Wind-farm service firms need a rope-borne robot that repairs rain erosion on the leading edge of turbine blades. Today people hang beside the blade for days, and the turbine stands still in all but calm weather. The robot goes up a parked blade that hangs tip down. It inspects the edge, roughens it, cleans it with alcohol, applies a two-part coating and smooths it, all in one trip. It stands on the blade's flatter side, which curves across the chord at a radius of about 4.5 m, and must also work the tip below its own body. Both edges of the blade must stay free.

It is a premium product: idle turbines cost more than the machine. We build special machines in small numbers. The volume doesn't pay for hardened moulds, and a few fitters build each robot by hand.

| Need | Target or limit |
|---|---|
| Yearly volume | 10 |
| Mass with all tools | 170 kg at most |
| Body with tools stowed, without the part that reaches out | 1.6 x 0.75 m at most |
| Hub height | up to 115 m |
| Ground to hub | 20 minutes at most |
| Breaking strength of each rope | 7 times the robot's weight |
| One failed rope or hoist | must not drop it |
| Reach below its own body | at least 1.0 m |
| Load carried at full reach | 10 kg |
| Tool force on the blade, any direction | 50 N without the body shifting |
| Supply from the ground | 230 V, 16 A |
| Weather | rain, salt, air up to 35 °C |
| Instrument mount | ISO 9409-1-50-4-M6 |
| Coating cartridge, as supplied | four 60 ml barrels, 79 mm square, 74 mm long, M16 neck |

**Design reasoning**

**Hanging it**

I budget 150 kg, so the robot weighs 1,472 N; at the limit of 170 kg it would be 1,668 N. Three cases size most of it: all the weight on one rope, the reaching part stretched out level with 10 kg, and a 50 N push far below the body.

The hoists could stand on the ground, with the rope over a pulley at the hub. That doubles the rope and keeps it running past the blade. Hoists at the hub would have to be carried up each tower. I put two in the robot, each able to hold it alone, and add a separate safety line on a lifting eye.

The rope is 3 mm HMPE of 12 kN. A 5 mm steel rope would also be strong enough, but 115 m of it on a 100 mm core, 74 mm wide, winds up to √(100² + 4 × 115,000 × 25 / (π × 74)) = 244 mm. The same sum gives 174 mm for 130 m of HMPE, inside flanges of 190.

With a full drum the rope pulls at a radius of about 87 mm: 128 N m for the whole robot, 145 at the mass limit. A 2.4 N m motor through a 100:1 reducer at 75 % gives 180. The 4 N m brake on the motor shaft holds 400. Each rope runs down to a wide roller and back up to its drum, which leaves 408 mm between roller and level wind. Over the 71 mm stroke the rope then slants by less than 6 degrees. The drums are turned aluminium with 12 mm flanges and R5 roots.

**Holding on without touching the edges**

A clamp round the chord would grip the very edge I have to repair. Suction on the flat side leaves both edges free: with the body 460 mm above the tip, the pads end 10 mm short of the leading edge at the sole's lower corner, and higher up the blade is wider. Six foam sections with thin rubber faces have 0.211 m² of open cells. At 15 kPa they pull 3.17 kN, less 0.52 kN from four sprung wheels. For travel I drop to 8 kPa so that the sole slides.

On a 4.5 m radius a flat sole would stand 208² / 9,000 = 4.8 mm off at its outer edges and leak before it could grip. The outer strips therefore lie on wedges of 1.7 degrees. Each section has its own valve and pressure sensor, and each of the two blowers has a non-return valve, so a stopped blower doesn't vent the sole.

**Reaching the tip**

A slide with a tool head would need rails a metre past the body, and couldn't turn the tool round the nose of the edge. Placing a tool and squaring it to both faces takes six axes, so I use an arm. It stands on the low nose of the cabinet, 150 mm from the end. Its links of 612, 572 and 116 mm reach 1,300 mm, which is 1,150 below the body.

A complete bought arm would be less work. I build the joints from bought reducers, frameless motors and encoders, because I want my own seals, the cabinet's 48 V and a brake that slips in a power cut at speed. The price is our own castings and driver boards.

The first axis lies nearly level, so base and shoulder see the same load. The payload alone asks 10 × 9.81 × 1.3 = 128 N m; with the arm's own weight I estimate 279.

| Joints | Asked, estimated | Motor x 100 x 0.75 | Reducer, continuous |
|---|---|---|---|
| Base, shoulder | 279 N m | 300 | 281 |
| Elbow | 124 | 135 | 140 |
| Wrists, three | 20 | 32 | 51 |

Crossed roller bearings in the reducers carry the tilting load. The upper tube, 108 mm outside and 100 at its bored ends, has a section modulus of 32,800 mm³. That gives 8.5 MPa, or about 10 at the ring of screw holes.

With the arm level to one side, the robot's centre of weight moves 279 / 1,472 = 0.19 m. The ropes stand 0.195 m from the middle, so the rope on the other side is then nearly slack. Either one holds the robot alone.

**Five tools, one hand**

One head with every tool on it fails on weight: motors, brushes, alcohol tank and doser drive come to about 7.5 kg before any frame, hub or sensor. Instead, sander, cleaner, doser, spreader and tip tool ride on docks along the cabinet, and the arm picks them up by bought ball-lock couplings that stay shut without current. Camera and scanner stay on the wrist.

The brushes are 150 mm across and turn at 600 rpm; 3 N m gives 40 N at the bristles. The doser pushes all four barrels with 500 N on 4 × 1,018 mm², or 1.2 bar. The spreader wraps a band of coated belting round the edge.

**Made ten at a time**

The frame is aluminium plate, cut by laser and drilled: a 10 mm backplate, two 15 mm rails that carry the hoists, and a 15 mm pedestal under the arm. Round pieces are turned. The seven joint and elbow housings are sand cast in A356 with 4 mm walls and machined where they seat. The covers are vacuum-formed ASA, which asks for 3 degrees of draft and generous corners. Lids, cups and drum guards are printed in nylon powder, with no tooling at all.

**Power and wires**

The umbilical brings data, and 230 V for a 48 V and a 24 V supply. The arm's power and data run from board to board through the hollow joints, inside a tube that keeps them off the fast rotor. The wrist's 24 V, tool signals and camera data go outside in a 38 mm hose, whose loops limit how far the joints may turn. A fan of 100 m³/h carries off about 400 W with 12 K of rise.

**Putting it together, and getting back in**

Rails, bulkheads and wheels go onto the backplate first, then valves and blowers, then electrics, hoists, pedestal and deck. Skirt, sole and covers follow, then the arm from its foot outward, its joint lids, the wrist unit and the tools. The middle hood comes off again with arm, ropes and umbilical in place. A hatch between the docks reaches the fuses and controllers, and a cup on each side uncovers the rope's clamp.

**Check against the brief**

- Mass: 150 kg against 170, but only as a budget; the pieces' weights must be added up before release.
- Body: met, about 1.42 x 0.67 m over the sander's cable and the handles.
- Hub height: met. 130 m less five turns that stay on the drum leaves 128 m.
- Climb: met. At 20 rpm even a bare core winds 6.5 m a minute, so 115 m takes under 18 minutes.
- Rope strength: met, 8.2 times the budgeted weight and 7.2 times the weight at 170 kg, against 7.
- One failure: either hoist holds the weight. A sudden transfer may double it to 256 N m, under the reducer's peak of 330 and the brake's 400. The drop itself is to be tested.
- Reach: met by the links, 1.15 m at the flange. Whether the hose's loops follow that far, and each tool's contact all round the tip, are to be tested.
- 10 kg: 281 N m against 279 is no real margin, and a load whose centre lies more than 20 mm beyond the 1.3 m overloads base and shoulder; to be tested. The elbow's 135 against 124 is thin too. First the arm's weight must be worked out piece by piece, and the arm made lighter or these three joints given larger drives.
- 50 N: pressing on the blade tips the body with 116 N m against 1,170 from the sole. Pushing sideways twists it with 94 N m, which needs a friction of about 0.14; to be tested on a wet blade.
- Supply: 3,400 W is 14.8 A at a full 230 V. The long umbilical loses some voltage, which raises the current, so this is to be tested. Usual 2.5 mm² cores lose 26 V over 115 m at 16 A and leave 204 × 16 = 3,264 W, a miss at full draw: the controller must cap the current at 16 A, which may slow the hoists as they start. The steady climb stays clear of the cap: two hoists at 8 A and two blowers at 6 A, all on 48 V, and 480 W at 24 V make 1,824 W before the supplies' losses. The umbilical leaves at the robot's top: its weight on the hoists, and the added loss if it runs over the hub, are still to be worked out.
- Weather: about 47 °C inside at 35 outside; heat and sealing are to be tested. Salt stays open: the fan blows outside air over bare aluminium and zinc-coated screws, so the frame needs anodising, with its earth seats left bare, and the boards a protective coating.
- Instrument mount: met, four M6 on a 50 mm circle, with a 63 mm spigot and a 6 mm dowel hole.
- Cartridge: met. Its 79 mm fit the 84 between the doser's cheeks, its 74 mm the 76 mm window, and its M16 neck a 16.4 mm slot.
- One trip: all tools ride along, but only one cartridge, 240 ml. The buyer must say what length of edge that has to coat.
- Volume: the processes suit ten a year. Cost: not costed.

Some weak spots remain. The brakes of base, shoulder and elbow hold full load only while their linings keep a friction of about 0.2, so oil there would let the arm sink. Sealed rotor bearings must keep grease off them, and the controller must test all three brakes at each start. I estimate 200 MPa at the drum's roots with a full drum wound on one rope, against a yield of about 240. That is thin for a hoist: the drums need a stronger alloy that doesn't crack under load in salt air, such as 7075-T73, its yield proved in bar this thick, and anodising. The wedges depend on their glue line, some cover screws bear straight on ASA, and the screws of hood, hatch and brush bases, which are undone in service, have no lock. A part that comes loose could kill from 115 m, so the wedges also need screws, the cover screws washers and the unlocked ones a locking patch, with new screws once it wears. The driver boards' switching edges and current sensing must be measured on the first boards.

Open points, not yet in the model that follows:

- Drums, arm brakes, the drives of base, shoulder and elbow, the weights still to be worked out, salt protection and everything that could fall hold up its release.
- The current cap can come later, but before the first climb.

design.py (build123d, millimetres) builds the pieces and their assembly, and ends with product, the parts list, where each made piece names the folder of its shop programs. Its other words: bodies: what moves as one, the first standing still; joins: how the copies of a body hold; joints: a tree, each at 0 in the pose drawn; stops: copies that meet at the end of a range; couples: gears, screws, belts and cables; springs: their two ends; cables: drawn only; order: each copy with the way it comes from, and how far; show: about six seconds of the product at work; stands: false if it is held, hung or bolted down; mounted: what a wall, door or bench holds; prop: only held or worked on; slings: cloth or cord fast to two bodies; yearly: how many are made in a year; spec: the ratings, loads, sizes and flows of such a product; drives: what moves each axis; tools: tool points with their payload. Part 1 of 5:

FILE: design.py
"""Rope-borne robot that repairs the leading edge of a wind-turbine blade: cabinet, vacuum sole, two winches, docked tools and a six-axis arm."""
import functools
import math
from collections import defaultdict
from types import SimpleNamespace as Sizes

from build123d import *


UP = (Align.CENTER, Align.CENTER, Align.MIN)
DOWN = (Align.CENTER, Align.CENTER, Align.MAX)
CUT = Mode.SUBTRACT
FLIP = Rot(180, 0, 0)
SIDES = (1, -1)

# Metric screws
PITCH = {2: 0.4, 3: 0.5, 4: 0.7, 5: 0.8, 6: 1, 8: 1.25, 12: 1.75, 16: 2, 20: 2.5, 24: 3}
CLEAR = {2: 2.4, 3: 3.4, 4: 4.5, 5: 5.5, 6: 6.6, 8: 9}
CAP_HEAD = {2: 3.8, 3: 5.5, 4: 7, 5: 8.5, 6: 10, 8: 13}
KEY = {2: 1.5, 3: 2.5, 4: 3, 5: 4, 6: 5, 8: 6}
SUNK_HEAD = 2.24  # ISO 10642 head, in diameters
LEAD_IN = 0.5  # chamfer of bores, spigots and shaft ends
FINE = 1.5  # pitch of glands, barbs and rope guides
SLIP = 0.06  # play of a spigot or a bonded seat
TIGHT = 0.02  # interference of a dowel in its reamed hole
SLOT_PLAY = 1  # of the second of two dowels, along its slot
SNUG = 0.01  # interference of a bearing's outer ring, or its play where it floats


def facing(at, out):
    """A place whose z points along out."""
    return Plane(at, z_dir=out).location


def grid(xs, ys, z=0):
    return [Pos(x, y, z) for x in xs for y in ys]


def circle_of(pcd, count, z=0, start=0):
    return [Rot(0, 0, start + 360 * k / count) * Pos(pcd / 2, 0, z) for k in range(count)]


def round_the_rim(d, count, z, start=None):
    """Places on a cylinder, each facing outward."""
    return [place * Rot(0, 90, 0) for place in circle_of(d, count, z, 180 / count if start is None else start)]


def moved(frame, places):
    return [frame * place for place in places]


def turned_over(places):
    return [place * FLIP for place in places]


def holes(places, d, depth):
    with Locations(*places):
        Cylinder(d / 2, depth, align=DOWN, mode=CUT)


def sunk_holes(places, m, depth):
    holes(places, CLEAR[m], depth)
    with Locations(*[place * Pos(0, 0, 0.2) for place in places]):
        Cone(CLEAR[m] / 2 - 0.1, SUNK_HEAD * m / 2 + 0.2, (SUNK_HEAD * m - CLEAR[m]) / 2 + 0.3, align=DOWN, mode=CUT)


def disc(d, z0, z1, at=Location(), mode=Mode.ADD):
    with Locations(at * Pos(0, 0, z0)):
        Cylinder(d / 2, z1 - z0, align=UP, mode=mode)


def block(x0, x1, y0, y1, z0, z1, mode=Mode.ADD):
    with Locations(((x0 + x1) / 2, (y0 + y1) / 2, (z0 + z1) / 2)):
        Box(abs(x1 - x0), abs(y1 - y0), abs(z1 - z0), mode=mode)


def outline(points, radius=0, plane=Plane.XY):
    """A sketch through these corners, rounded by radius."""
    with BuildSketch() as sketch:
        Polygon(*(points if area(points) > 0 else points[::-1]), align=None)
        if radius:
            fillet(sketch.vertices(), radius)
    return plane * sketch.sketch


def area(points):
    return sum(a[0] * b[1] - a[1] * b[0] for a, b in zip(points, points[1:] + points[:1])) / 2


def rectangle(x0, x1, y0, y1, radius=0, plane=Plane.XY):
    return outline([(x0, y0), (x1, y0), (x1, y1), (x0, y1)], radius, plane)


def both_sides(half):
    return half + [(-x, y) for x, y in reversed(half)]


def steps(*rows):
    """The corners (diameter, z) of a stepped round face, from rows (diameter, from, to)."""
    return [corner for d, z0, z1 in rows for corner in ((d, z0), (d, z1))]


def profile(outside, inside=None, edge=LEAD_IN):
    """The half section (radius, z) of a round piece, its square outer corners chamfered."""
    inside = inside or [(0, outside[0][1]), (0, outside[-1][1])]
    corners, out = [Vector(d / 2, z) for d, z in outside + inside[::-1]], []
    for before, here, after in zip(corners[-1:] + corners, corners, corners[1:] + corners[:1]):
        a, b = here - before, after - here
        if edge and here.X and a.normalized().cross(b.normalized()).Z > 0.99 and min(a.length, b.length) >= 2.9 * edge:
            out += [here - a.normalized() * edge, here + b.normalized() * edge]
        else:
            out.append(here)
    return [(round(p.X, 4), round(p.Y, 4)) for p in out]


def spin(section, mode=Mode.ADD):
    revolve(outline(section, plane=Plane.XZ), Axis.Z, mode=mode)


def dowel_slot(place, width, depth):
    """Lies along x, toward the other dowel's round hole, so that their distance needn't match."""
    with BuildSketch() as slot:
        SlotOverall(width + SLOT_PLAY, width)
    extrude(place * slot.sketch, -depth, mode=CUT)


def two_flats(d, across):
    with BuildSketch() as section:
        Circle(d / 2)
        Rectangle(2 * d, across, mode=Mode.INTERSECT)
    return section.sketch


def mill_flats(d, across, z0, z1):
    for side in SIDES:
        block(-d / 2, d / 2, side * across / 2, side * d, z0, z1, CUT)


def tapped(places, m, depth, male=False, pitch=None):
    """The threads of a bought unit."""
    return [{"male": male, "d": m, "pitch": pitch or PITCH[m], "from": list(p.position), "to": list((p * Pos(0, 0, -depth)).position)} for p in places]


# ---------------------------------------------------------------- standard parts
def key_socket(af, top, depth):
    extrude(outline([(af / math.sqrt(3) * math.cos(k * math.pi / 3), af / math.sqrt(3) * math.sin(k * math.pi / 3)) for k in range(6)], plane=Plane.XY.offset(top)),
            -depth, mode=CUT)


def make_cap_screw(m, length):
    with BuildPart() as screw:
        spin(profile(steps((m, -length, 0), (CAP_HEAD[m], 0, m)), edge=0))
        key_socket(KEY[m], m, 0.55 * m)
    return screw.part


def make_countersunk_screw(m, length):
    with BuildPart() as screw:
        spin(profile([(m, -length), (m, (m - SUNK_HEAD * m) / 2), (SUNK_HEAD * m, 0)], edge=0))
        key_socket(0.62 * m, 0, 0.4 * m)
    return screw.part


def make_button_screw(m, length):
    with BuildPart() as screw:
        spin(profile([(m, -length), (m, 0), (1.9 * m, 0), (1.9 * m, 0.1 * m), (1.5 * m, 0.38 * m), (0.8 * m, 0.55 * m)], edge=0))
        key_socket(0.62 * m, 0.55 * m, 0.35 * m)
    return screw.part


def make_thumb_screw(m, length):
    head, height, knurl = 4 * m, 2.3 * m, 0.8 * m
    with BuildPart() as screw:
        spin(profile(steps((m, -length, 0), (2 * m, 0, height - knurl), (head, height - knurl, height))))
        with Locations((0, 0, height - knurl / 2)), PolarLocations(head / 2, 24):
            Box(0.8, 0.8, knurl, rotation=(0, 0, 45), mode=CUT)
    return screw.part


def make_nut(m, across_flats, height):
    with BuildPart() as nut:
        with BuildSketch():
            RegularPolygon(across_flats / 2, 6, major_radius=False)
            Circle(m / 2, mode=CUT)
        extrude(amount=height)
    return nut.part


def make_lock_nut(m, across_flats, height):
    with BuildPart() as nut:
        add(make_nut(m, across_flats, 0.6 * height))
        add(make_ring(across_flats - 0.4, m, height))
    return nut.part


def make_set_screw(m, length):
    with BuildPart() as screw:
        spin(profile([(0.75 * m, -length), (m, 0.12 * m - length), (m, 0)], edge=0))
        key_socket(0.5 * m, 0, 0.4 * length)
    return screw.part


def make_ring(outer, bore, length, edge=0):
    """Bearing rings, sleeves, seals and encoder rings."""
    with BuildPart() as ring:
        spin(profile(steps((outer, 0, length)), steps((bore, 0, length)), edge))
    return ring.part


def bearing_track(b, play=0):
    """The balls, drawn as a ridge on the outer ring."""
    low, high = b.width / 4 + play / 2, 3 * b.width / 4 - play / 2
    return steps((b.inner_ring + play, 0, low), (b.inner_ring - 1 + play, low, high), (b.inner_ring + play, high, b.width))


def make_inner_ring(b):
    return turned(profile(bearing_track(b), steps((b.bore, 0, b.width)), 0))


def make_outer_ring(b):
    return turned(profile(steps((b.outer, 0, b.width)), bearing_track(b, 0.1), 0.3))


def make_insert(m, d, length):
    with BuildPart() as insert:
        spin(profile(steps((d, -length, 0)), steps((m, -length, 0)), 0))
    return insert.part


def make_standoff(m, length, stud):
    """Hexagon pillar with a stud below and a thread in its top."""
    with BuildPart() as pillar:
        with BuildSketch():
            RegularPolygon(CAP_HEAD[m] / 2, 6, major_radius=False)
        extrude(amount=length)
        disc(m, -stud, 0)
        holes([Pos(0, 0, length)], m, 2.4 * m)
    return pillar.part


def make_dowel(d, length):
    with BuildPart() as dowel:
        spin(profile(steps((d, 0, length)), edge=min(LEAD_IN, d / 10)))
    return dowel.part


def make_o_ring(bore, cord):
    with BuildPart() as ring:
        Torus((bore + cord) / 2, cord / 2)
    return ring.part


# DIN 471
CIRCLIP = {15: Sizes(t=1, groove=14.3, slot=1.1, back=2.2, lug=3.6, hole=1.7), 20: Sizes(t=1.2, groove=19, slot=1.3, back=2.6, lug=4, hole=2),
           40: Sizes(t=1.75, groove=37.5, slot=1.85, back=4.4, lug=6, hole=2.5)}


def make_circlip(shaft):
    c = CIRCLIP[shaft]
    r, lugs = c.groove / 2, [Rot(0, 0, a) * Pos(0, -(c.groove + c.lug) / 2) for a in (-20, 20)]
    with BuildPart() as clip:
        with BuildSketch():
            with Locations((0, 0.2 * c.back)):
                Circle(r + 0.8 * c.back)
            with Locations(*lugs):
                RectangleRounded(c.lug, c.lug, 0.5)
                Circle(c.hole / 2, mode=CUT)
            Circle(r, mode=CUT)
            Rectangle(0.2 * shaft, shaft, align=(Align.CENTER, Align.MAX), mode=CUT)
        extrude(amount=c.t)
    return clip.part


# ---------------------------------------------------------------- arm
SHOULDER_HEIGHT = 328  # second axis above the blade
SHOULDER_OFFSET, UPPER_ARM, ELBOW_OFFSET, FOREARM, WRIST_OFFSET, TOOL_FACE = 176, 612, 128, 572, 116, 92
POSE = (54, 160, -37, 211, 276, 126)
RATIO = 100
WALL = 4  # of the cast housings
RIM_SLANT = 9  # the lids sit on a slant, highest at the neck
LID_WALL, LID_BOSS, LID_BOSS_IN, LID_ANGLES = 2.5, 9, 7.5, (180, 60, -60)
JOINT_SCREWS, REDUCER_SCREWS = 8, 12  # round a spigot, and on each of a reducer's circles
GASKET_T, GASKET_W, GASKET_SEAT = 2, 3.5, 1.4  # foam under a lid, squeezed 30 %
EFFICIENCY = 0.75  # of a reducer

# Joints in three sizes. z is the axis, 0 at the neck, the lid above and the output below; the neck points along x.
# edge: from the free edge of a skirt or tube to its screws. mean: the reducer's continuous torque.
# spring: thickness, free and fitted height, and force of the brake's disc spring
LARGE = Sizes(name="Large", d=149, neck=145, top=92, rim=68, face=76, disc=6, skirt=138, skirt_h=17, edge=10, spigot=138, spigot_h=17, neck_bore=122, neck_m=5, neck_edge=10,
              frame=32, flange=142, flange_t=11, pcd=132, m=5, body=115, depth=26, rise=25, output=97, output_pcd=72, bore=36, stub=45, ring=14, mean=281,  # reducer
              motor=85, stack=40, wound=51, gap=63, rotor_bore=51, torque=4, peak=330, speed=120, spring=(0.65, 1.65, 0.9, 560), grams=(3000, 900, 170, 760, 260))  # motor
MEDIUM = Sizes(name="Medium", d=120, neck=110, top=72, rim=52, face=64, disc=5, skirt=110, skirt_h=13, edge=8, spigot=100, spigot_h=30, neck_bore=86, neck_m=4, neck_edge=15,
               frame=25, flange=110, flange_t=9, pcd=102, m=4, body=90, depth=22, rise=21, output=76, output_pcd=57, bore=29, stub=38, ring=12, mean=140,  # reducer
               motor=70, stack=26, wound=36, gap=51, rotor_bore=40, torque=1.8, peak=150, speed=180, spring=(0.45, 1.45, 0.9, 260), grams=(1370, 420, 105, 370, 115))  # motor
SMALL = Sizes(name="Small", d=90, neck=86, top=60, rim=42, face=55, disc=4, skirt=80, skirt_h=11, edge=6.5, spigot=80, spigot_h=11, neck_bore=68, neck_m=3, neck_edge=6.5,
              frame=17, flange=80, flange_t=7, pcd=74, m=3, body=66, depth=16, rise=20, output=54, output_pcd=40, bore=19, stub=25, ring=10, mean=51,  # reducer
              motor=50, stack=14, wound=22, gap=35, rotor_bore=26, torque=0.42, peak=54, speed=180, spring=(0.35, 1.1, 0.6, 85), grams=(540, 200, 45, 112, 35))  # motor
ELBOW = Sizes(d=MEDIUM.d, neck=90, rim=42, spigot=SMALL.spigot, spigot_h=24, neck_bore=SMALL.neck_bore, neck_m=4, neck_edge=12, bore=96)
# A winch has the large reducer and a shorter motor
WINCH = Sizes(**{**vars(LARGE), "name": "Winch", "stack": 23, "wound": 34, "torque": 2.4, "grams": (*LARGE.grams[:3], 460, 150)})

# The back of every drive, from the motor cup outward
STUB_H, BELL_WALL, DRIVE_PIN_AT, WINDING_AT, END_WALL = 6, 4, 3.5, 4, 10
PIN, PIN_OUT = (3, 8), 3  # the dowel that drives a reducer or clocks a link
ROTOR_BEARING = Sizes(bore=20, outer=32, width=7, inner_ring=23.8)  # 6804
WAVE_WASHER = Sizes(outer=31.6, bore=26.4, t=0.4, height=1.6)
SHAFT_END, SHAFT_FLATS, ENCODER_SEAT, SHAFT_BORE, WIRE_TUBE, WIRE_TUBE_BORE = 20, 18, 18, 16, 14, 12
# Brake: the star turns between two lined washers under a disc spring, which works on the flat of its curve. A shim under the circlip is picked to give the spring
# its fitted height. With a friction of 0.3 to 0.4 the star slips at 4.3 to 5.7, 2.0 to 2.6 and 0.6 to 0.9 N m; the full load asks 2.9, 1.3 and 0.2 at the most
CLUTCH_AT, CLUTCH_D, CLUTCH_T, LINING_T, SPRING_ROOM, SHIM_D = 0.5, 30, 1, 0.5, 1.1, 28
STAR_D, STAR_ROOT, STAR_T, STAR_TEETH, STAR_TOOTH, BRAKE_PIN = 38, 31, 2, 6, 16, 4
STAR_AT = CLUTCH_AT + CLUTCH_T + LINING_T
SPRING_AT = STAR_AT + STAR_T + LINING_T + CLUTCH_T
CIRCLIP_AT = SPRING_AT + SPRING_ROOM
SOLENOID = Sizes(r0=21, r1=37, width=19, height=9, screws=grid((-6.5, 6.5), (26,)))
ENCODER_T, ENCODER_D, ENCODER_HUB, READER_AT, READER_T, READER_GAP = 3, 28, (22, 6), 12.3, 2.6, 0.5
BOARD_D, BOARD_T, BOARD_AT, BOARD_HOLE, BOARD_FLAT, BOARD_PCD = 76, 1.6, 15, 16, 31, 56
BOARD_TOP = BOARD_AT + BOARD_T
JOINT_SHAFT_END, OUTPUT_ENCODER_AT = BOARD_AT - READER_T - READER_GAP, BOARD_TOP + READER_T + READER_GAP
BUS_IN, BUS_OUT, DATA_IN, DATA_OUT, PLUG_H = (-1, 24.2), (21.5, -9.5), (7, 17.5), (22, -19.3), 14  # upright plugs on top of the board
MOTOR_PLUG = (-11.675, -23)  # under the board
# Base, shoulder and elbow have a wider board with a larger bridge. A soft pad and a block under the bridge lead its 4 W into the motor cup
LARGE_BOARD_D, LARGE_MOTOR_PLUG, BRIDGE_AT, HEAT_BLOCK, HEAT_PAD_T = 104, (-22, -29), Pos(-2, -32), (24, 20, 12), 3.5
HEAT_SCREWS = grid((-7, 7), (4,))
PILOT_H, TUBE_BOSS = 3, (17, 16)
SEAL_T, SEAL_SEAT, SEAL_GAP, SEAL_BEND = 2, 10, 6, 0.8  # the seal's seat: its depth, and how much smaller than the housing; from there to the housing; the lip's preload

for j in (LARGE, MEDIUM, SMALL, WINCH):
    j.gear = "Large" if j is WINCH else j.name
    j.rated = min(j.mean, round(j.torque * RATIO * EFFICIENCY))
    j.seat = j.rise - j.face  # the reducer's flange lies here
    j.rear = j.seat + j.depth
    j.cup_h = WINDING_AT + j.wound + 1 + END_WALL
    j.back = j.rear + j.cup_h
    j.stack_at = WINDING_AT + (j.wound - j.stack) / 2
    j.cup_d, j.cup_pcd = j.motor + 15, j.motor + 8
    j.pilot, j.bell = j.bore + 10, j.stub + 2 * BELL_WALL
    j.end = SEAL_GAP - SEAL_T - j.face
    j.shim = round(SPRING_ROOM - j.spring[2], 1)
    j.shoulder = j.d / 2 + 1
    j.cooled = j in (LARGE, MEDIUM)
LARGE.shoulder, ELBOW.shoulder = SHOULDER_OFFSET - LARGE.face - LARGE.disc - LARGE.skirt_h, ELBOW.d / 2 + 5
ELBOW.end = MEDIUM.face + MEDIUM.disc + MEDIUM.skirt_h - ELBOW_OFFSET
LARGE.dowel_at, MEDIUM.dowel_at, SMALL.dowel_at = ((j.skirt + bore) / 4 for j, bore in ((LARGE, LARGE.neck_bore), (MEDIUM, ELBOW.bore), (SMALL, SMALL.neck_bore)))
ALONG_NECK = Rot(0, 90, 0)


def rim_plane(j, lift=0, slant=RIM_SLANT):
    return Plane(Pos(0, 0, j.rim + lift) * Rot(0, -slant, 0))


def lid_places(j, lift=0):
    spots = [(Rot(0, 0, a) * Pos(j.d / 2 - LID_BOSS_IN, 0)).position for a in LID_ANGLES]
    return [Pos(p.X, p.Y, j.rim + lift + p.X * math.tan(math.radians(RIM_SLANT))) for p in spots]


def neck_places(j, d):
    return moved(ALONG_NECK, round_the_rim(d, JOINT_SCREWS, j.shoulder + j.neck_edge))


def skirt_places(j, d):
    return round_the_rim(d, JOINT_SCREWS, j.edge - j.face - j.disc - j.skirt_h)


def clocking_place(j):
    """On the floor of an output flange, facing the link that it carries."""
    return Pos(j.dowel_at, 0, -j.face - j.disc) * FLIP


def neck_dowel(j):
    """On the end of a neck's spigot, facing away from the housing."""
    return ALONG_NECK * Pos(0, 0, j.shoulder + j.spigot_h) * Pos(j.dowel_at, 0)


def dowel_seat(place):
    holes([place], PIN[0] - TIGHT, PIN[1] - PIN_OUT + 2)


def flange_places(j):
    return turned_over(circle_of(j.pcd, REDUCER_SCREWS, j.seat, 180 / REDUCER_SCREWS))


def output_places(j, z):
    return turned_over(circle_of(j.output_pcd, REDUCER_SCREWS, z, 180 / REDUCER_SCREWS))


def tool_output_places(z):
    """The tool flange leaves out the four that lie behind its M6 threads."""
    return [place for k, place in enumerate(output_places(SMALL, z)) if k % 3 != 1]


def cup_places(j, z):
    return circle_of(j.cup_pcd, 3, z, 30 if j is SMALL else 60)


def board_places(z):
    return [Rot(0, 0, a) * Pos(BOARD_PCD / 2, 0, z) for a in LID_ANGLES]


def housing_room(j, low, high, reach, seat_bore=None):
    """The cored inside of a housing: barrel and neck, less the lid's bosses and the ring that carries the reducer or the spigot."""
    with BuildPart() as room:
        disc(j.d - 2 * WALL, low, high)
        disc(j.neck_bore, 0, reach, ALONG_NECK)
        ring_top = j.end + WALL if j is ELBOW else j.seat + j.ring
        disc(j.d - 0.5, low - 1, ring_top, mode=CUT)
        disc(seat_bore or (j.bore if j is ELBOW else j.body), low, ring_top)
        for place in lid_places(j):
            disc(LID_BOSS, -16, high, place, CUT)
    return room.part


def tee_housing(j):
    """Barrel with a side neck, its spigot and the slanted seat of the lid."""
    with BuildPart() as tee:
        disc(j.d, j.end, j.rim + j.d / 4)
        disc(j.neck, 0, j.shoulder, ALONG_NECK)
        disc(j.spigot - SLIP, j.shoulder, j.shoulder + j.spigot_h, ALONG_NECK)
        chamfer(tee.faces().sort_by(Axis.X)[-1].edges(), LEAD_IN)
        if j is ELBOW:
            disc(MEDIUM.skirt - SLIP, j.end - MEDIUM.skirt_h, j.end)
            chamfer(tee.faces().sort_by(Axis.Z)[0].edges(), LEAD_IN)
        split(bisect_by=rim_plane(j), keep=Keep.BOTTOM)
        add(housing_room(j, j.end - 20, j.rim + j.d / 4, j.d), mode=CUT)
        holes(neck_places(j, j.spigot), j.neck_m, (j.spigot - j.neck_bore) / 2 + 1)
        holes(lid_places(j, 1), 3, 12)
    return tee.part


def joint_housing(j):
    with BuildPart() as housing:
        add(tee_housing(j))
        split(bisect_by=Plane.XY.offset(j.end), keep=Keep.TOP)  # the seal's lip runs on this face
        disc(j.flange + 0.6, j.end, j.seat, mode=CUT)
        holes(flange_places(j), j.m, j.ring)
        if j is not MEDIUM:
            dowel_seat(neck_dowel(j))
    return housing.part


def elbow_places(d):
    return round_the_rim(d, JOINT_SCREWS, ELBOW.end - MEDIUM.edge)


ELBOW_DOWEL = Pos(MEDIUM.dowel_at, 0, ELBOW.end - MEDIUM.skirt_h) * FLIP


def make_elbow_housing():
    with BuildPart() as housing:
        add(tee_housing(ELBOW))
        holes(elbow_places(MEDIUM.skirt), MEDIUM.m, (MEDIUM.skirt - ELBOW.bore) / 2 + 1)
        dowel_seat(ELBOW_DOWEL)
    return housing.part


def lid_body(j, inset, low):
    """The cap: a short band on the slanted rim, then a bevel that is widest away from the neck."""
    r = j.d / 2 - inset
    with BuildPart() as cap:
        for lift, slant in ((low, RIM_SLANT), (0.085 * j.d - inset / 2, RIM_SLANT / 3)):
            with BuildSketch(rim_plane(j, lift, slant)):
                Ellipse(r / math.cos(math.radians(slant)), r)
        with BuildSketch(Plane((0.07 * j.d, 0, j.top - min(inset, LID_WALL)))):
            Circle(0.38 * j.d - inset / 2)
        loft(ruled=True)
    return cap.part


def joint_lid(j):
    with BuildPart() as lid:
        add(lid_body(j, 0, 0))
        add(lid_body(j, LID_WALL + 1, -1), mode=CUT)
        with BuildPart(mode=Mode.PRIVATE) as columns:
            for place in lid_places(j):
                disc(LID_BOSS + 1, -3, j.top, place)
            add(lid_body(j, 1, -0.5), mode=Mode.INTERSECT)
            split(bisect_by=rim_plane(j), keep=Keep.TOP)
        add(columns.part)
        add(rim_plane(j, -1).location * make_ring(j.d + 6, j.d - 2 * GASKET_W - 0.4, GASKET_SEAT + 1), mode=CUT)
        for place in lid_places(j):
            disc(CLEAR[3], -3, 4, place, CUT)
            disc(6.5, 4, j.top, place, CUT)
    return lid.part


def lid_gasket(j):
    return make_ring(j.d - 0.5, j.d - 2 * GASKET_W, GASKET_T)


def flange_top(j):
    """Seat of the seal, pilot, and the boss that holds the wire tube."""
    top, pilot = -j.face, PILOT_H - 0.5 - j.face
    return steps((j.d - SEAL_SEAT, top - SEAL_T, top), (j.pilot - SLIP, top, pilot), (TUBE_BOSS[0], pilot, top + TUBE_BOSS[1]))


def tube_socket(j):
    return steps((WIRE_TUBE_BORE, -j.face - j.disc, -j.face), (WIRE_TUBE + 0.04, -j.face, TUBE_BOSS[1] - j.face))


def output_flange_profile(j):
    floor = -j.face - j.disc
    edge = floor - j.skirt_h + GASKET_SEAT
    return profile(steps((j.d - 2, edge, -j.face - SEAL_T)) + flange_top(j), steps((j.skirt, edge, floor)) + tube_socket(j))


def output_flange(j):
    with BuildPart() as flange:
        spin(output_flange_profile(j))
        holes(output_places(j, -j.face - j.disc), CLEAR[j.m], j.disc)
        sunk_holes(skirt_places(j, j.d - 2), j.m, (j.d - j.skirt) / 2)
        holes([clocking_place(j)], PIN[0] + TIGHT, j.disc)
    return flange.part


def seal_ring(j):
    """V-ring, stretched onto the output flange. Its lip is drawn free: the housing bends it by SEAL_BEND, and it runs well inside the machined end."""
    seat, root, tip, neck, reach = j.d - SEAL_SEAT - 0.1, j.d - SEAL_SEAT - 4, j.d - 5, SEAL_T + 1, SEAL_GAP + SEAL_BEND
    return turned(profile([(j.d - 2, 0), (j.d - 2, neck - 0.5), (j.d - 3, neck), (root + 2.4, neck), (tip + 0.8, reach - 0.6), (tip, reach)],
                          [(seat, 0), (seat, SEAL_T), (root, SEAL_T), (root, neck + 0.3)], 0))


def skirt_gasket(j):
    """Foam between the edge of a skirt and the shoulder of its spigot, squeezed 30 %."""
    return make_ring(min(j.d - 2, ELBOW.d if j is MEDIUM else j.neck), j.skirt, GASKET_T)


# ISO 9409-1-50-4-M6
TOOL_SPIGOT, TOOL_RECESS, TOOL_PCD, TOOL_DOWEL, TOOL_STEP, TOOL_COUNTERBORE = 63, 31.5, 50, 6, 6.5, 6
TOOL_SCREWS = turned_over(circle_of(TOOL_PCD, 4, -TOOL_FACE, 45))
TOOL_PIN = Pos(TOOL_PCD / 2, 0, -TOOL_FACE) * FLIP
TOOL_WEB = 24  # under the heads of the output screws


def tool_flange_profile():
    j, step = SMALL, TOOL_STEP - TOOL_FACE
    return profile([(TOOL_SPIGOT, -TOOL_FACE), (TOOL_SPIGOT, step), (j.d - 12, step), (j.d - 2, step + 5), (j.d - 2, -j.face - SEAL_T), *flange_top(j)],
                   steps((TOOL_RECESS, -TOOL_FACE, step), (26, step, -j.face - j.disc)) + tube_socket(j))


def make_tool_flange():
    with BuildPart() as flange:
        spin(tool_flange_profile())
        holes(tool_output_places(-TOOL_FACE), CLEAR[SMALL.m], TOOL_FACE - SMALL.face)
        holes(tool_output_places(-TOOL_FACE), TOOL_COUNTERBORE, TOOL_FACE - SMALL.face - TOOL_WEB)
        holes(TOOL_SCREWS, 6, 16)
        holes([TOOL_PIN], TOOL_DOWEL, 9)
    return flange.part


def wire_tube_profile(j):
    length = j.face + j.back + OUTPUT_ENCODER_AT + ENCODER_T + ENCODER_HUB[1]
    return profile(steps((WIRE_TUBE, 0, length)), steps((WIRE_TUBE_BORE, 0, length)), 0.3)


def wire_tube(j):
    """Turns with the output, guards the wires from the rotor and carries the output encoder's ring."""
    return turned(wire_tube_profile(j))


def tube_bush_profile():
    return profile(steps((BOARD_HOLE - SLIP, -1, BOARD_T), (BOARD_HOLE + 2, BOARD_T, OUTPUT_ENCODER_AT - BOARD_AT)),
                   steps((WIRE_TUBE + 0.05, -1, OUTPUT_ENCODER_AT - BOARD_AT)), 0.3)


def make_tube_bush():
    """In the board's middle: it centres the wire tube on the reader, and its collar sets the output encoder's gap."""
    return turned(tube_bush_profile())


ENCODER_SCREW = round_the_rim(ENCODER_HUB[0], 1, ENCODER_T + ENCODER_HUB[1] / 2, 180)


def make_output_encoder_ring():
    d, top = ENCODER_HUB[0], ENCODER_T + ENCODER_HUB[1]
    with BuildPart() as ring:
        spin(profile(steps((ENCODER_D, 0, ENCODER_T), (d, ENCODER_T, top)), steps((WIRE_TUBE + 0.02, 0, top)), 0.3))
        holes(ENCODER_SCREW, 3, d / 2 - 4)
    return ring.part


def turned(section):
    with BuildPart() as piece:
        spin(section)
    return piece.part


def rotor_shaft_profile(j, end):
    """From the reducer's rear face: bell, rotor seat, bearing seat, and the end for brake and encoder."""
    b, stack_end, bearing, tip = ROTOR_BEARING, j.stack_at + j.stack, j.cup_h - END_WALL, j.cup_h + end
    return profile(steps((j.bell, 0.5, j.stack_at), (j.rotor_bore - SLIP, j.stack_at, stack_end), (b.bore + 3, stack_end, bearing),
                         (b.bore, bearing, j.cup_h - 3), (SHAFT_END - SLIP, j.cup_h - 2, tip - ENCODER_T), (ENCODER_SEAT - SLIP / 2, tip - ENCODER_T, tip)),
                   steps((j.stub + 0.03, 0.5, STUB_H), (j.rotor_bore - 8, STUB_H, stack_end - 4), (SHAFT_BORE, stack_end - 4, tip)), 0.3)


def bell_places(j, start):
    """Two dowels at 0 degrees drive the reducer by its slots; two set screws at 90 take up the play."""
    return round_the_rim(j.bell, 2, DRIVE_PIN_AT, start)


def clip_groove(j):
    """From, to, diameter."""
    return j.cup_h + CIRCLIP_AT + CIRCLIP[SHAFT_END].t - CIRCLIP[SHAFT_END].slot, j.cup_h + CIRCLIP_AT + CIRCLIP[SHAFT_END].t, CIRCLIP[SHAFT_END].groove


def cut_groove(low, high, floor):
    spin(profile(steps((floor + 6, low, high)), steps((floor, low, high)), 0), CUT)


def rotor_shaft(j, end=JOINT_SHAFT_END):
    with BuildPart() as shaft:
        spin(rotor_shaft_profile(j, end))
        mill_flats(SHAFT_END, SHAFT_FLATS + 0.02, j.cup_h, j.cup_h + end)  # they carry the brake's torque
        if j is not WINCH:
            cut_groove(*clip_groove(j))
        holes(bell_places(j, 0), PIN[0] - TIGHT, BELL_WALL + 0.5)
        holes(bell_places(j, 90), 3, BELL_WALL + 0.5)
    return shaft.part


def motor_cup_profile(j):
    """Holds the stator. The rotor's rear bearing floats in it against a wave washer."""
    b, inside = ROTOR_BEARING, j.cup_h - END_WALL
    lip = inside + b.width + WAVE_WASHER.height
    return profile(steps((j.cup_d, 0, j.cup_h)),
                   steps((j.motor + SLIP, 0, j.stack_at + j.stack), (j.motor - 1, j.stack_at + j.stack, inside), (b.outer + SNUG, inside, lip), (b.outer - 5, lip, j.cup_h)), 0.3)


def make_wave_washer():
    w, turns = WAVE_WASHER, [math.radians(10 * k) for k in range(36)]
    rims = [Edge.make_spline([(d / 2 * math.cos(a), d / 2 * math.sin(a), (w.height - w.t) / 2 * (1 + math.cos(3 * a))) for a in turns], periodic=True) for d in (w.bore, w.outer)]
    with BuildPart() as washer:
        extrude(Face.make_surface_from_curves(*rims), amount=w.t, dir=(0, 0, 1))
    return washer.part


LEAD_HOLE, LEAD_X, LEAD_Y = 5, 8, -9


def lead_place(j):
    """Over the winding, before the mouth of the board's plug."""
    r = max((j.motor + j.gap) / 4, 21.8)
    return Pos(-math.sqrt(r ** 2 - LEAD_Y ** 2), LEAD_Y, j.cup_h) if j.cooled else Pos(LEAD_X, -math.sqrt(r ** 2 - LEAD_X ** 2), j.cup_h)


def motor_cup(j):
    with BuildPart() as cup:
        spin(motor_cup_profile(j))
        holes(cup_places(j, j.cup_h), CLEAR[3], j.cup_h)
        holes(board_places(j.cup_h), 3, 8)
        if j is not WINCH:
            holes(moved(Pos(0, 0, j.cup_h), SOLENOID.screws), 3, END_WALL)
        if j.cooled:
            holes(moved(BRIDGE_AT * Pos(0, 0, j.cup_h), HEAT_SCREWS), 3, END_WALL)
        holes([lead_place(j)], LEAD_HOLE + 0.2, END_WALL)
    return cup.part


def make_brake_star():
    """The solenoid's pin drops between its teeth, whose flanks lie parallel to the pin."""
    flank = [(d, STAR_TOOTH - math.degrees(math.asin(BRAKE_PIN / d))) for d in (STAR_ROOT - 2, STAR_D)]
    tooth = [(Rot(0, 0, side * angle) * Pos(d / 2, 0)).position for side in SIDES for d, angle in flank[::side]]
    with BuildPart() as star:
        with BuildSketch() as shape:
            Circle(STAR_ROOT / 2)
            with PolarLocations(0, STAR_TEETH):
                add(outline([(p.X, p.Y) for p in tooth]))
            fillet(shape.vertices(), 0.5)
            Circle(SHAFT_END / 2 + 0.1, mode=CUT)
        extrude(amount=STAR_T)
    return star.part


def make_friction_washer():
    """Keyed on the rotor shaft's flats."""
    with BuildPart() as washer:
        disc(CLUTCH_D, 0, CLUTCH_T)
        extrude(two_flats(SHAFT_END + 0.15, SHAFT_FLATS + 0.2), CLUTCH_T, mode=CUT)
    return washer.part


def make_brake_lining():
    """Dry friction sheet, bonded to its washer."""
    return make_ring(CLUTCH_D, SHAFT_END + 1, LINING_T)


def disc_spring(j):
    """Drawn at its fitted height."""
    (t, _, height, _), bore = j.spring, SHAFT_END + 0.4
    return turned(profile(steps((CLUTCH_D, 0, t)), steps((bore, height - t, height)), 0))


BOARD_NOTCH = LID_BOSS + 2


def joint_board(d, j):
    """Notched to pass the lid's bosses in this housing."""
    with BuildPart() as board:
        with BuildSketch():
            Circle(d / 2)
            with Locations((BOARD_FLAT + d / 2, 0)):
                Rectangle(d, d, mode=CUT)
            with Locations(*circle_of(j.d - 2 * LID_BOSS_IN, 3, 0, LID_ANGLES[1])):
                Circle(BOARD_NOTCH / 2, mode=CUT)
            Circle(BOARD_HOLE / 2, mode=CUT)
            with Locations(*board_places(0)):
                Circle(1.6, mode=CUT)
        extrude(amount=BOARD_T)
    return board.part


def make_joint_board():
    """Motor driver of the three wrist joints."""
    return joint_board(BOARD_D, SMALL)


def make_large_joint_board():
    """Motor driver of base, shoulder and elbow."""
    return joint_board(LARGE_BOARD_D, MEDIUM)


def heat_path(thickness):
    with BuildPart() as layer:
        extrude(rectangle(-HEAT_BLOCK[0] / 2, HEAT_BLOCK[0] / 2, -HEAT_BLOCK[1] / 2, HEAT_BLOCK[1] / 2, 2), thickness)
    return layer.part


def make_heat_block():
    with BuildPart() as spreader:
        add(heat_path(HEAT_BLOCK[2]))
        sunk_holes(moved(Pos(0, 0, HEAT_BLOCK[2]), HEAT_SCREWS), 3, HEAT_BLOCK[2])
    return spreader.part


def reducer_case(j):
    with BuildPart() as case:
        spin(profile(steps((j.body, 1 - j.face, j.seat - j.flange_t), (j.flange, j.seat - j.flange_t, j.seat), (j.body - 0.02, j.seat, j.rear),
                           (j.motor, j.rear, j.rear + 2)),
                     steps((j.output + 0.8, 1 - j.face, j.seat - 2), (j.bore + 5.8, j.seat - 2, j.rear), (j.stub + 12, j.rear, j.rear + 2))))
        holes(turned_over(flange_places(j)), CLEAR[j.m], j.flange_t)
        holes(cup_places(j, j.rear), 3, 10)
    return case.part


def reducer_output(j):
    with BuildPart() as output:
        spin(profile(steps((j.output, -j.face, j.seat - 2.3)), steps((j.pilot, -j.face, PILOT_H - j.face), (j.bore + 5.8, PILOT_H - j.face, j.seat - 2.3))))
        holes(output_places(j, -j.face), j.m, 2.4 * j.m)
    return output.part


def reducer_input(j):
    low, end = PILOT_H + 0.5 - j.face, j.rear + STUB_H
    with BuildPart() as hollow:
        spin(profile(steps((j.bore + 5, low, j.rear + 0.4), (j.stub, j.rear + 0.4, end)), steps((j.bore, low, end))))
        block(-j.stub, j.stub, -PIN[0] / 2 - TIGHT, PIN[0] / 2 + TIGHT, j.rear + DRIVE_PIN_AT - 2, end, CUT)
    return hollow.part


def stator(j):
    low, high = j.stack_at, j.stack_at + j.stack
    with BuildPart() as wound:
        spin(profile(steps((j.motor - 4, WINDING_AT, low), (j.motor, low, high), (j.motor - 4, high, WINDING_AT + j.wound)),
                     steps((j.gap + 2, WINDING_AT, low), (j.gap, low, high), (j.gap + 2, high, WINDING_AT + j.wound)), 0))
        with Locations((0, 0, low)), PolarLocations(j.gap / 2, 18):
            Box(3, 1.5, j.stack, align=UP, mode=CUT)
    return wound.part


def make_brake_solenoid():
    """Drawn released: without current a spring pushes the pin in between the star's teeth."""
    s = SOLENOID
    with BuildPart() as solenoid:
        block(-s.width / 2, s.width / 2, s.r0, s.r1, 0, s.height)
        disc(BRAKE_PIN, STAR_D / 2 + 0.6, s.r0, facing((0, 0, STAR_AT + STAR_T / 2), (0, 1, 0)))
        holes(moved(Pos(0, 0, s.height), s.screws), CLEAR[3], s.height)
    return solenoid.part


def make_encoder_reader():
    with BuildPart() as reader:
        block(-4, 4, READER_AT - 3, READER_AT + 3, 0, READER_T)
    return reader.part


# Arm foot: 190 across, four M8 on a 170 circle
FOOT_D, FOOT_PCD, FOOT_T, FOOT_AT, FOOT_RING = 190, 170, 20, 176.3, (189.5, 3.5)
FOOT_H = SHOULDER_HEIGHT - LARGE.face - LARGE.disc - LARGE.skirt_h - FOOT_AT
FOOT_SCREWS = circle_of(FOOT_PCD, 4, FOOT_T, 45)
FOOT_PINS, FOOT_DOWEL = circle_of(FOOT_PCD, 2, 0, 0), Pos(LARGE.dowel_at, 0, FOOT_H + LARGE.skirt_h)
FOOT_PIN_SEAT = (8 + TIGHT, 14)  # width and depth of the hole and the slot for the pedestal's dowels


def foot_profile():
    j = LARGE
    return profile([(FOOT_D, 0), (FOOT_D, FOOT_T), (j.d + 2, FOOT_T), (j.d - 2, FOOT_H), *steps((j.skirt - SLIP, FOOT_H, FOOT_H + j.skirt_h))],
                   steps((j.neck_bore + 12, 0, FOOT_H - 8), (j.neck_bore, FOOT_H - 8, FOOT_H + j.skirt_h)))


def make_arm_foot():
    j = LARGE
    with BuildPart() as foot:
        spin(foot_profile())
        holes(FOOT_SCREWS, CLEAR[8], FOOT_T)
        holes([FOOT_PINS[0] * FLIP], *FOOT_PIN_SEAT)
        dowel_slot(FOOT_PINS[1] * FLIP, *FOOT_PIN_SEAT)
        holes(round_the_rim(j.skirt, JOINT_SCREWS, FOOT_H + j.edge), j.m, (j.skirt - j.neck_bore) / 2 + 1)
        dowel_seat(FOOT_DOWEL)
    return foot.part


UPPER_TUBE_D, FOREARM_TUBE_D, ADAPTER_H = 108, 86, 34
UPPER_TUBE_L = UPPER_ARM - LARGE.shoulder - ADAPTER_H - MEDIUM.shoulder
FOREARM_TUBE_L = FOREARM - ELBOW.shoulder - SMALL.shoulder


ADAPTER_SCREWS, BAND = round_the_rim(LARGE.d - 2, JOINT_SCREWS, LARGE.neck_edge), (16, 1)


def adapter_profile():
    j, t = LARGE, MEDIUM
    return profile([(j.d - 2, GASKET_SEAT), (j.d - 2, j.spigot_h + 4), (UPPER_TUBE_D + 8, j.spigot_h + 10), (UPPER_TUBE_D + 4, ADAPTER_H),
                    *steps((t.spigot - SLIP, ADAPTER_H, ADAPTER_H + t.spigot_h))],
                   steps((j.spigot, GASKET_SEAT, j.spigot_h), (t.neck_bore, j.spigot_h, ADAPTER_H + t.spigot_h)))


def make_tube_adapter():
    j, t = LARGE, MEDIUM
    with BuildPart() as adapter:
        spin(adapter_profile())
        sunk_holes(ADAPTER_SCREWS, j.neck_m, (j.d - j.spigot) / 2)
        holes(round_the_rim(t.spigot, JOINT_SCREWS, ADAPTER_H + t.neck_edge), t.neck_m, (t.spigot - t.neck_bore) / 2 + 1)
        holes([Pos(j.dowel_at, 0, j.spigot_h) * FLIP], PIN[0] + TIGHT, PIN_OUT + 0.8)
    return adapter.part


# Diameter, length, and the necks at the near and the far end
UPPER_TUBE = Sizes(d=UPPER_TUBE_D, length=UPPER_TUBE_L, ends=(MEDIUM, MEDIUM))
FOREARM_TUBE = Sizes(d=FOREARM_TUBE_D, length=FOREARM_TUBE_L, ends=(ELBOW, SMALL))


def tube_places(tube):
    return [round_the_rim(tube.d, JOINT_SCREWS, z) for z in (tube.ends[0].neck_edge, tube.length - tube.ends[1].neck_edge)]


def tube_profile(tube):
    """Drawn tube, bored at both ends for the spigots, on which it is bonded and screwed."""
    seat, length, (near, far) = tube.ends[0].spigot, tube.length, (j.spigot_h + 0.5 for j in tube.ends)
    return profile(steps((tube.d, 0, length)),
                   [(seat + 1, 0), *steps((seat, LEAD_IN, near), (seat - 1, near, length - far), (seat, length - far, length - LEAD_IN)), (seat + 1, length)], 0)


def arm_tube(tube):
    with BuildPart() as link:
        spin(tube_profile(tube))
        for places, j in zip(tube_places(tube), tube.ends):
            sunk_holes(places, j.neck_m, (tube.d - j.spigot) / 2 + 1)
    return link.part


def make_upper_arm_tube():
    return arm_tube(UPPER_TUBE)


def make_forearm_tube():
    return arm_tube(FOREARM_TUBE)


def make_large_housing():
    return joint_housing(LARGE)


def make_large_lid():
    return joint_lid(LARGE)


def make_large_lid_gasket():
    return lid_gasket(LARGE)


def make_large_skirt_gasket():
    return skirt_gasket(LARGE)


def make_large_output_flange():
    return output_flange(LARGE)


def make_large_rotor_shaft():
    return rotor_shaft(LARGE)


def make_large_motor_cup():
    return motor_cup(LARGE)


def make_large_wire_tube():
    return wire_tube(LARGE)


def make_medium_housing():
    return joint_housing(MEDIUM)


def make_medium_lid():
    return joint_lid(MEDIUM)


def make_medium_lid_gasket():
    return lid_gasket(MEDIUM)


def make_medium_skirt_gasket():
    return skirt_gasket(MEDIUM)


def make_medium_output_flange():
    return output_flange(MEDIUM)


def make_medium_rotor_shaft():
    return rotor_shaft(MEDIUM)


def make_medium_motor_cup():
    return motor_cup(MEDIUM)


def make_medium_wire_tube():
    return wire_tube(MEDIUM)


def make_small_housing():
    return joint_housing(SMALL)


def make_small_lid():
    return joint_lid(SMALL)


def make_small_lid_gasket():
    return lid_gasket(SMALL)


def make_small_skirt_gasket():
    return skirt_gasket(SMALL)


def make_small_output_flange():
    return output_flange(SMALL)


def make_small_rotor_shaft():
    return rotor_shaft(SMALL)


def make_small_motor_cup():
    return motor_cup(SMALL)


def make_small_wire_tube():
    return wire_tube(SMALL)


# ---------------------------------------------------------------- cabinet
# In the cabinet's own frame x runs across, y up the blade from the nose, and z outward from the blade.
NOSE_Z = 460  # the nose above the blade's tip
LENGTH, NOSE_END, BREAK = 1215, 250, 500
NOSE_HALF, BREAK_HALF, TOP_HALF = 238, 298, 274
NOSE_TOP, TOP, CREASE = 180, 295, 86
COVER_T, DRAFT, CHAMFER = 3.7, 3, 28
EDGE_R, NOSE_R, CORNER_R = 22, 42, 36
PLAN = both_sides([(NOSE_HALF, 0), (NOSE_HALF, NOSE_END), (BREAK_HALF, BREAK), (TOP_HALF, LENGTH)])
SLOPE = math.degrees(math.atan2(TOP - NOSE_TOP, BREAK - NOSE_END))
FLOOR, FLOOR_T = 46, 10  # the backplate's underside
FLOOR_TOP = FLOOR + FLOOR_T
DECK_TOP = TOP - COVER_T
ARM_AT = 150
DRUM_AT = (1086, 155)
SIDEWAYS = Plane((0, 0, 0), x_dir=(0, 1, 0), z_dir=(1, 0, 0))  # a sketch of (y, z), seen from +x

def plan(inset, z):
    with BuildSketch() as sketch:
        add(outline(PLAN))
        if inset:
            offset(amount=-inset, kind=Kind.INTERSECTION)
    return Plane.XY.offset(z) * sketch.sketch


def upright_edges(part):
    return [e for e in part.edges() if abs(e.position_at(0).Z - e.position_at(1).Z) > 10]


def round_corners(piece, inset):
    """Rounds the upright edges of a cover's blank: the nose's corners, the top's, and the creases between the facets."""
    for low, high, radius in ((-60, 60, NOSE_R - inset), (LENGTH - 60, LENGTH + 60, CORNER_R - inset), (NOSE_END - 30, NOSE_END + 30, CORNER_R + inset),
                              (BREAK - 30, BREAK + 30, CORNER_R - inset)):
        fillet([e for e in upright_edges(piece) if low < e.center().Y < high], radius)


@functools.cache
def hood_body(inset, low):
    lean = math.tan(math.radians(DRAFT))
    shift = inset * math.tan(math.radians(SLOPE / 2))
    with BuildPart() as body:
        extrude(plan(inset + (low - CREASE) * lean, low), TOP + 5 - low)
        draft(body.faces().filter_by(Axis.Z, reverse=True), Plane.XY.offset(low), DRAFT)
        round_corners(body, inset)
        with BuildSketch(SIDEWAYS) as side:
            Polygon((-50, 0), (LENGTH + 50, 0), (LENGTH + 50, TOP - inset), (BREAK + shift, TOP - inset), (NOSE_END + shift, NOSE_TOP - inset),
                    (-50, NOSE_TOP - inset), align=None)
            fillet([v for v in side.vertices() if abs(v.X - BREAK) < 5], CORNER_R - inset)
            fillet([v for v in side.vertices() if abs(v.X - NOSE_END) < 5], CORNER_R + inset)
        extrude(amount=BREAK_HALF + 20, both=True, mode=Mode.INTERSECT)
        roof = [f for f in body.faces() if f.normal_at().Z > 0.5]
        fillet([e for e in Shell(roof).edges() if sum(e in f.edges() for f in roof) == 1], EDGE_R - inset)
    return body.part


@functools.cache
def skirt_body(inset, high):
    """The chamfered underside, from the crease to the backplate."""
    low, lean = FLOOR - COVER_T, CHAMFER / (CREASE - FLOOR + COVER_T)
    with BuildPart() as body:
        extrude(plan(inset * math.hypot(1, lean) + (CREASE - low - inset) * lean, low + inset), high - low - inset)
        draft(body.faces().filter_by(Axis.Z, reverse=True), Plane.XY.offset(low + inset), -math.degrees(math.atan(lean)))
        round_corners(body, inset)
        fillet(body.faces().sort_by(Axis.Z)[0].edges(), 9 - inset)
    return body.part


def side_point(side, y, inset=0):
    """A point of the cabinet's outline, and the way out."""
    a, b = next((Vector(a), Vector(b)) for a, b in zip(PLAN, PLAN[1:]) if a[1] <= y <= b[1])
    along = (b - a).normalized()
    at = a + along * ((y - a.Y) / along.Y) - Vector(along.Y, -along.X) * inset
    return Vector(side * at.X, at.Y), Vector(side * along.Y, -along.X)


def on_wall(side, y, z):
    """A place on the hood's side wall: z out of it, y up from the blade."""
    at, out = side_point(side, y, (z - CREASE) * math.tan(math.radians(DRAFT)))
    normal = out + Vector(0, 0, math.tan(math.radians(DRAFT)))
    return Plane(at + Vector(0, 0, z), x_dir=Vector(0, 0, 1).cross(out), z_dir=normal).location


def beside(side, x):
    """The plane at this distance from the middle, facing outward."""
    return Plane((side * x, 0, 0), x_dir=(0, side, 0), z_dir=(side, 0, 0)).location


def across(y):
    """A plane across the cabinet, seen from the nose: its x and y are the cabinet's x and z."""
    return Plane.XZ.offset(-y).location


# Frame
RAIL_X, RAIL_T, BULKHEAD_T, TOP_T, DECK_T, PEDESTAL_T = 125, 15, 10, 15, 8, 15
RAIL_MID = RAIL_X - RAIL_T / 2
NOSE_BULKHEAD, TOP_BULKHEAD, BACKPLATE_INSET = 46, 1183, 35
RAIL_TOP, RAIL_NOSE = DECK_TOP - DECK_T, FOOT_AT - PEDESTAL_T
RAIL_FEET, RAIL_DECK, RAIL_PEDESTAL = (70, 260, 490, 690, 900, 1150), (640, 930, 1155), (70, 150, 230)
RAIL_TOP_END, RAIL_NOSE_END = (115, 185, 255), (75, 125)
HOOD_SCREWS = grid((-105, 105), (65, 235), NOSE_TOP) + grid((-155, 155), (700, 980), TOP)
SKIRT_SCREWS = [Pos(side * x, y, FLOOR - COVER_T) * FLIP for side in SIDES for x, y in ((175, 48), (204, 290), (250, 520), (234, 1010), (170, 1169))]
# The hood is cut in three. Its middle lifts off once tools, hatch, handles and cups are off; arm, ropes and umbilical stay where they are
SEAMS, SEAM_GAP, STRIP, RIM_LIP = (BREAK, 1180), 1, (18, 2), 5
CAP_ROWS, CAP_SPACER_D, RUBBER_WASHER = {205: ((-200, 200), 7, 20), 112: ((-75, 45), 12, 25)}, 12, 2  # level: places, spacer, screw
NOSE_DRAIN, NOSE_DRAIN_D = (-190, 125), 14
SKIRT_WINDOW = both_sides([(188, 62), (188, 268), (238, 505), (216, 1156)])
# Tool docks
DOCK_X, DOCK_ROWS, COUPLING_D, COUPLING_PCD = 130, (555, 845, 1110), 70, 56
COUPLING_H, COUPLING_NOSE, COUPLING_NOSE_H, TOOL_PLATE_H, DOCK_RING = 35.7, 30, 13, 18, (69.5, 2.5)
DOCKS = grid((DOCK_X, -DOCK_X), DOCK_ROWS, DECK_TOP)
DOCKS[1] *= Rot(0, 0, 180)  # the cleaner hangs head down
# Hatch between the docks: the way to the fuses, controllers, winch brakes and plugs. The tools over it come off by their docks' hand release
HATCH, HATCH_T, HATCH_LAP, HATCH_SCREWS = (-74, 74, 548, 1152), 3, 17, grid((-85, 85), (560, 750, 970, 1140), TOP)
# A filter fan in the hatch blows down through the cabinet and out by slots in the backplate, which face the blade
FAN_AT, FAN_FRAME, FAN_CUT, FAN_DEPTH, OUTLET_SLOTS, OUTLET_SLOT = Pos(0, 1068), 148, 124, 58, grid(range(-80, 81, 16), (165,)), (8, 150)
# Service panel on the slope
PANEL = Pos(0, 400, NOSE_TOP + (400 - NOSE_END) * math.tan(math.radians(SLOPE))) * Rot(SLOPE, 0, 0)
PANEL_SIZE, PANEL_T, PANEL_SCREWS = (-135, 135, -92, 98), 5, grid((-RAIL_MID, RAIL_MID), (-75, 75))
HOSE_D, HOSE_OUTLET, STOP_BUTTON, PANEL_SOCKETS = 38, Pos(72, 10), Pos(-65, 60), [Pos(5, 65), Pos(65, 70)]
# The breaker stands in the panel under a sealed flap, where it is reset with all tools docked
BREAKER_AT, BREAKER, BREAKER_FRAME, BREAKER_SCREWS = Pos(-20, -30), (85, 36, 62), (110, 52, 4), grid((-49.5, 49.5), (-17, 17))
OUTLET_SCREWS, PANEL_FACE = grid((-29, 29), (0,)), PANEL * Pos(0, 0, GASKET_SEAT + PANEL_T)
# Top face
ROPE_D, ROPE_AT, ROLLER_AT, GUIDE_D, EYE_AT, UMBILICAL_AT = 3, (195, 250), (552, 254), 20, (90, 205), (90, 138)
LOAD_CELL_SCREWS = grid((-22, 22), (0,))
# Sides
HANDLE_AT, HANDLE_Z, HANDLE_PITCH, CARRIER_T, CARRIER_INSET, HANDLE_SPACER = (158, 880), 104, 120, 15, 38, 39
CUP_D, CUP_BORE, CUP_T, CUP_FLOOR = 180, 112, 5, 250.5
CUP_HOLE, CUP_HOLE_AT = 138, Pos(0, 9.5)  # with the cup off, it bares the rope's clamp
CAMERA_AT, CAMERA_D, CAMERA_FLANGE, CAMERA_PCD, PLUG_AT, PLUG_D = (462, 218), 20, 58, 46, (290, 132), 34
BREATHERS, BREATHER_D = ((1, 522, 165), (1, 268, 100), (-1, 370, 190)), 12  # side, y, z
# Wheels: sizes from the bracket's foot
WHEEL_D, WHEEL_W, BRACKET_X, BRACKET_T, WHEEL_ARM_T, PIN_D = 100, 24, 126, 20, 8, 10
# The wheels stand proud of the middle strip by the fall of the blade's camber, and meet their inner stop after 9.6, long before the foam is flat
WHEEL_PROUD = 3
PIVOT, SPRING_PIN, AXLE, WHEEL_LIFT = (32, 104), (72, 104), (97, WHEEL_D / 2 - WHEEL_PROUD), 8
BRACKET_LOW, BRACKET_HIGH, BRACKET_SCREWS, SPRING_TOP, SPRING_D = 88, 154, (100, 140), 146, 16
WHEEL_FEET = (NOSE_BULKHEAD, TOP_BULKHEAD + TOP_T)
# Vacuum sole: three strips side by side, each in two sections. The outer strips lean on wedges, so that all six lie on the cambered blade before any vacuum
CAMBER_R = 4500  # the robot rides on the pressure side, the flatter one
FOAM_T, FOIL_T, SOLE_T, SOLE_HALF, SOLE_H, WASHER_T = 26, 1, 3, 218, 19, {4: 0.8, 5: 1}
SOLE_GAP = FLOOR - FOAM_T - SOLE_T
PAD_L, MIDDLE_PAD_W, OUTER_PAD_W, PAD_GAP, RIB, CELL_PITCH, CELL_SLOT, SOLE_ROWS = 438, 108, 152, 2, 14, 70, 12, (515, 957)
PAD_X = (MIDDLE_PAD_W + OUTER_PAD_W) / 2 + PAD_GAP
OUTER_FOAM_T, WEDGE_T, WEDGE_PLATE, WEDGE_ANGLE = 20, 7.4, 10, math.degrees(math.asin(PAD_X / CAMBER_R))  # WEDGE_T: in its middle
WEDGE_FACE = Pos(0, 0, WEDGE_T) * Rot(0, WEDGE_ANGLE, 0)
PORT_X, PORT_ROWS, PORT_D, PORT_PITCH = 80, (410, 992), 16, 16
PORTS, SOLE_PILLARS = grid((PORT_X, 0, -PORT_X), PORT_ROWS), grid((180, -180), (410, 690, 852, 1132))
VALVE_SCREWS, SLEEVE_SCREWS = grid((-PORT_PITCH, PORT_PITCH), (0,)), grid((0,), (-PORT_PITCH, PORT_PITCH))
MANIFOLD_AT, MANIFOLD, MANIFOLD_BORE, MANIFOLD_SCREWS = 590, (160, 50, 40), 22, [Pos(27, 19), Pos(-27, -19)]
MANIFOLD_PORTS = [(x, way) for x in (55, 0, -55) for way in (-1, 1)]
SECTION_BARB, BLOWER_BARB, BARB_NUT, BARB_TAIL = (20, 19), (24, 25), 5, 20  # thread, tail
CHECK_VALVE, CHECK_TAIL = (32, 14), 15  # a non-return valve before each blower, so that either holds the sole alone: across flats, length
BLOWER_X, BLOWER_SCREWS, BLOWER_D, BLOWER_H, BLOWER_SPIGOT = 192, grid((-52, 52), (-52, 52)), 118, 140, 80
BLOWER_HOSE, HOSE_CLIP = (31, 36), (33, 8)  # diameter, length
# Guard under each drum
DRUM_MID, GUARD_SCREWS, GUARD_DRAIN = 200, grid((-30, 30), (-108,)), Pos(0, -103)
GUARDS = [Pos(side * DRUM_MID, DRUM_AT[0], FLOOR_TOP) for side in SIDES]
# Level wind before each drum, on the rail
TRAVERSE_AT, TRAVERSE_MOTOR, TRAVERSE_SCREWS = (960, 180), (32, 42), grid((0,), (-25, 25))
# Electrics
TRAY_AT, TRAY_T, TRAY_PILLARS, EAR_T = FLOOR_TOP + 55, 4, grid((-99, 99), (490, 680, 955)), 2
EARTH_STUD, LUG_T, LUG_END, LUG_BARREL, LUG_D, LOCK_T = Pos(96, 580), 1.7, 15.75, 7, 4.8, 1.2
UNITS = {  # size, places
    "Main supply": ((90, 250, 127), [Pos(180, 815, FLOOR_TOP)]),
    "Control supply": ((90, 120, 100), [Pos(-180, 895, FLOOR_TOP)]),
    "Fuse block 48 V": ((90, 56, 70), [Pos(-180, 700, FLOOR_TOP)]),
    "Fuse block 24 V": ((90, 56, 70), [Pos(-180, 782, FLOOR_TOP)]),
    "Winch driver": ((50, 140, 100), [Pos(side * 160, 420, FLOOR_TOP) * Rot(0, 0, 180) for side in SIDES]),
    "Arm controller": ((160, 190, 90), [Pos(0, 855, TRAY_AT + TRAY_T)]),
    "Computer": ((150, 80, 50), [Pos(0, 680, TRAY_AT + TRAY_T)]),
    "Sole controller": ((110, 70, 35), [Pos(0, 320, FLOOR_TOP) * Rot(0, 0, 180)]),
    "Contactor": ((45, 75, 85), grid((20, -30), (560,), TRAY_AT + TRAY_T)),
    "Safety relay": ((23, 95, 105), [Pos(-72, 560, TRAY_AT + TRAY_T)]),
}


def ear_places(size):
    return grid((10 - size[0] / 2, size[0] / 2 - 10) if size[0] > 60 else (0,), (-size[1] / 2 - 6, size[1] / 2 + 6), EAR_T)


def unit_screws(z):
    return [place * ear * Pos(0, 0, -EAR_T) for size, places in UNITS.values() for place in places for ear in ear_places(size) if abs(place.position.Z - z) < 1]


def carrier_place(side, y):
    """The outer face of a handle's carrier, at the backplate."""
    at, out = side_point(side, y, CARRIER_INSET)
    return Plane(at + Vector(0, 0, FLOOR_TOP), x_dir=Vector(0, 0, 1).cross(out), z_dir=out).location


CARRIERS = [carrier_place(side, y) for side in SIDES for y in HANDLE_AT]
HANDLE_SCREWS = grid((-HANDLE_PITCH / 2, HANDLE_PITCH / 2), (HANDLE_Z - FLOOR_TOP,))
CARRIER_FEET = [facing((x, 0, -CARRIER_T / 2), (0, -1, 0)) for x in (-63, -21, 21, 63)]
CUP_PLATE_T, CUP_SCREWS, CUP_LATCH = 5, grid((-77, 77), (-54, 62)), {side: Pos(-61 * side, 52) for side in SIDES}
CAMERA_SCREWS = circle_of(CAMERA_PCD, 4, 0, 45)
NOTCH_X, NOTCH_TOP = (BRACKET_X - 2, BRACKET_X + BRACKET_T + 2), BRACKET_HIGH + 2


def top_face(x, z, y=TOP_BULKHEAD + TOP_T):
    return facing((x, y, z), (0, 1, 0))


def on_end(x, z):
    """A place on the hood's top end, z out of it."""
    lean = math.tan(math.radians(DRAFT))
    return Plane((x, LENGTH - (z - CREASE) * lean, z), x_dir=(1, 0, 0), z_dir=(0, 1, lean)).location


def round_handle(carrier, screw):
    """Where a handle's spacer passes the hood's wall."""
    return carrier * screw * Pos(0, 0, CARRIER_INSET - (HANDLE_Z - CREASE) * math.tan(math.radians(DRAFT))) * Rot(-DRAFT, 0, 0)


GROMMETS = {(GUIDE_D + 10, GUIDE_D + 6): [on_end(side * ROPE_AT[0], ROPE_AT[1]) for side in SIDES], (36, 30): [on_end(*EYE_AT), on_end(*UMBILICAL_AT)],  # hole, bore
            (22, 18): [round_handle(carrier, screw) for carrier in CARRIERS for screw in HANDLE_SCREWS]}
CAP_PLACES = [top_face(x, z) for z, (xs, _, _) in CAP_ROWS.items() for x in xs]
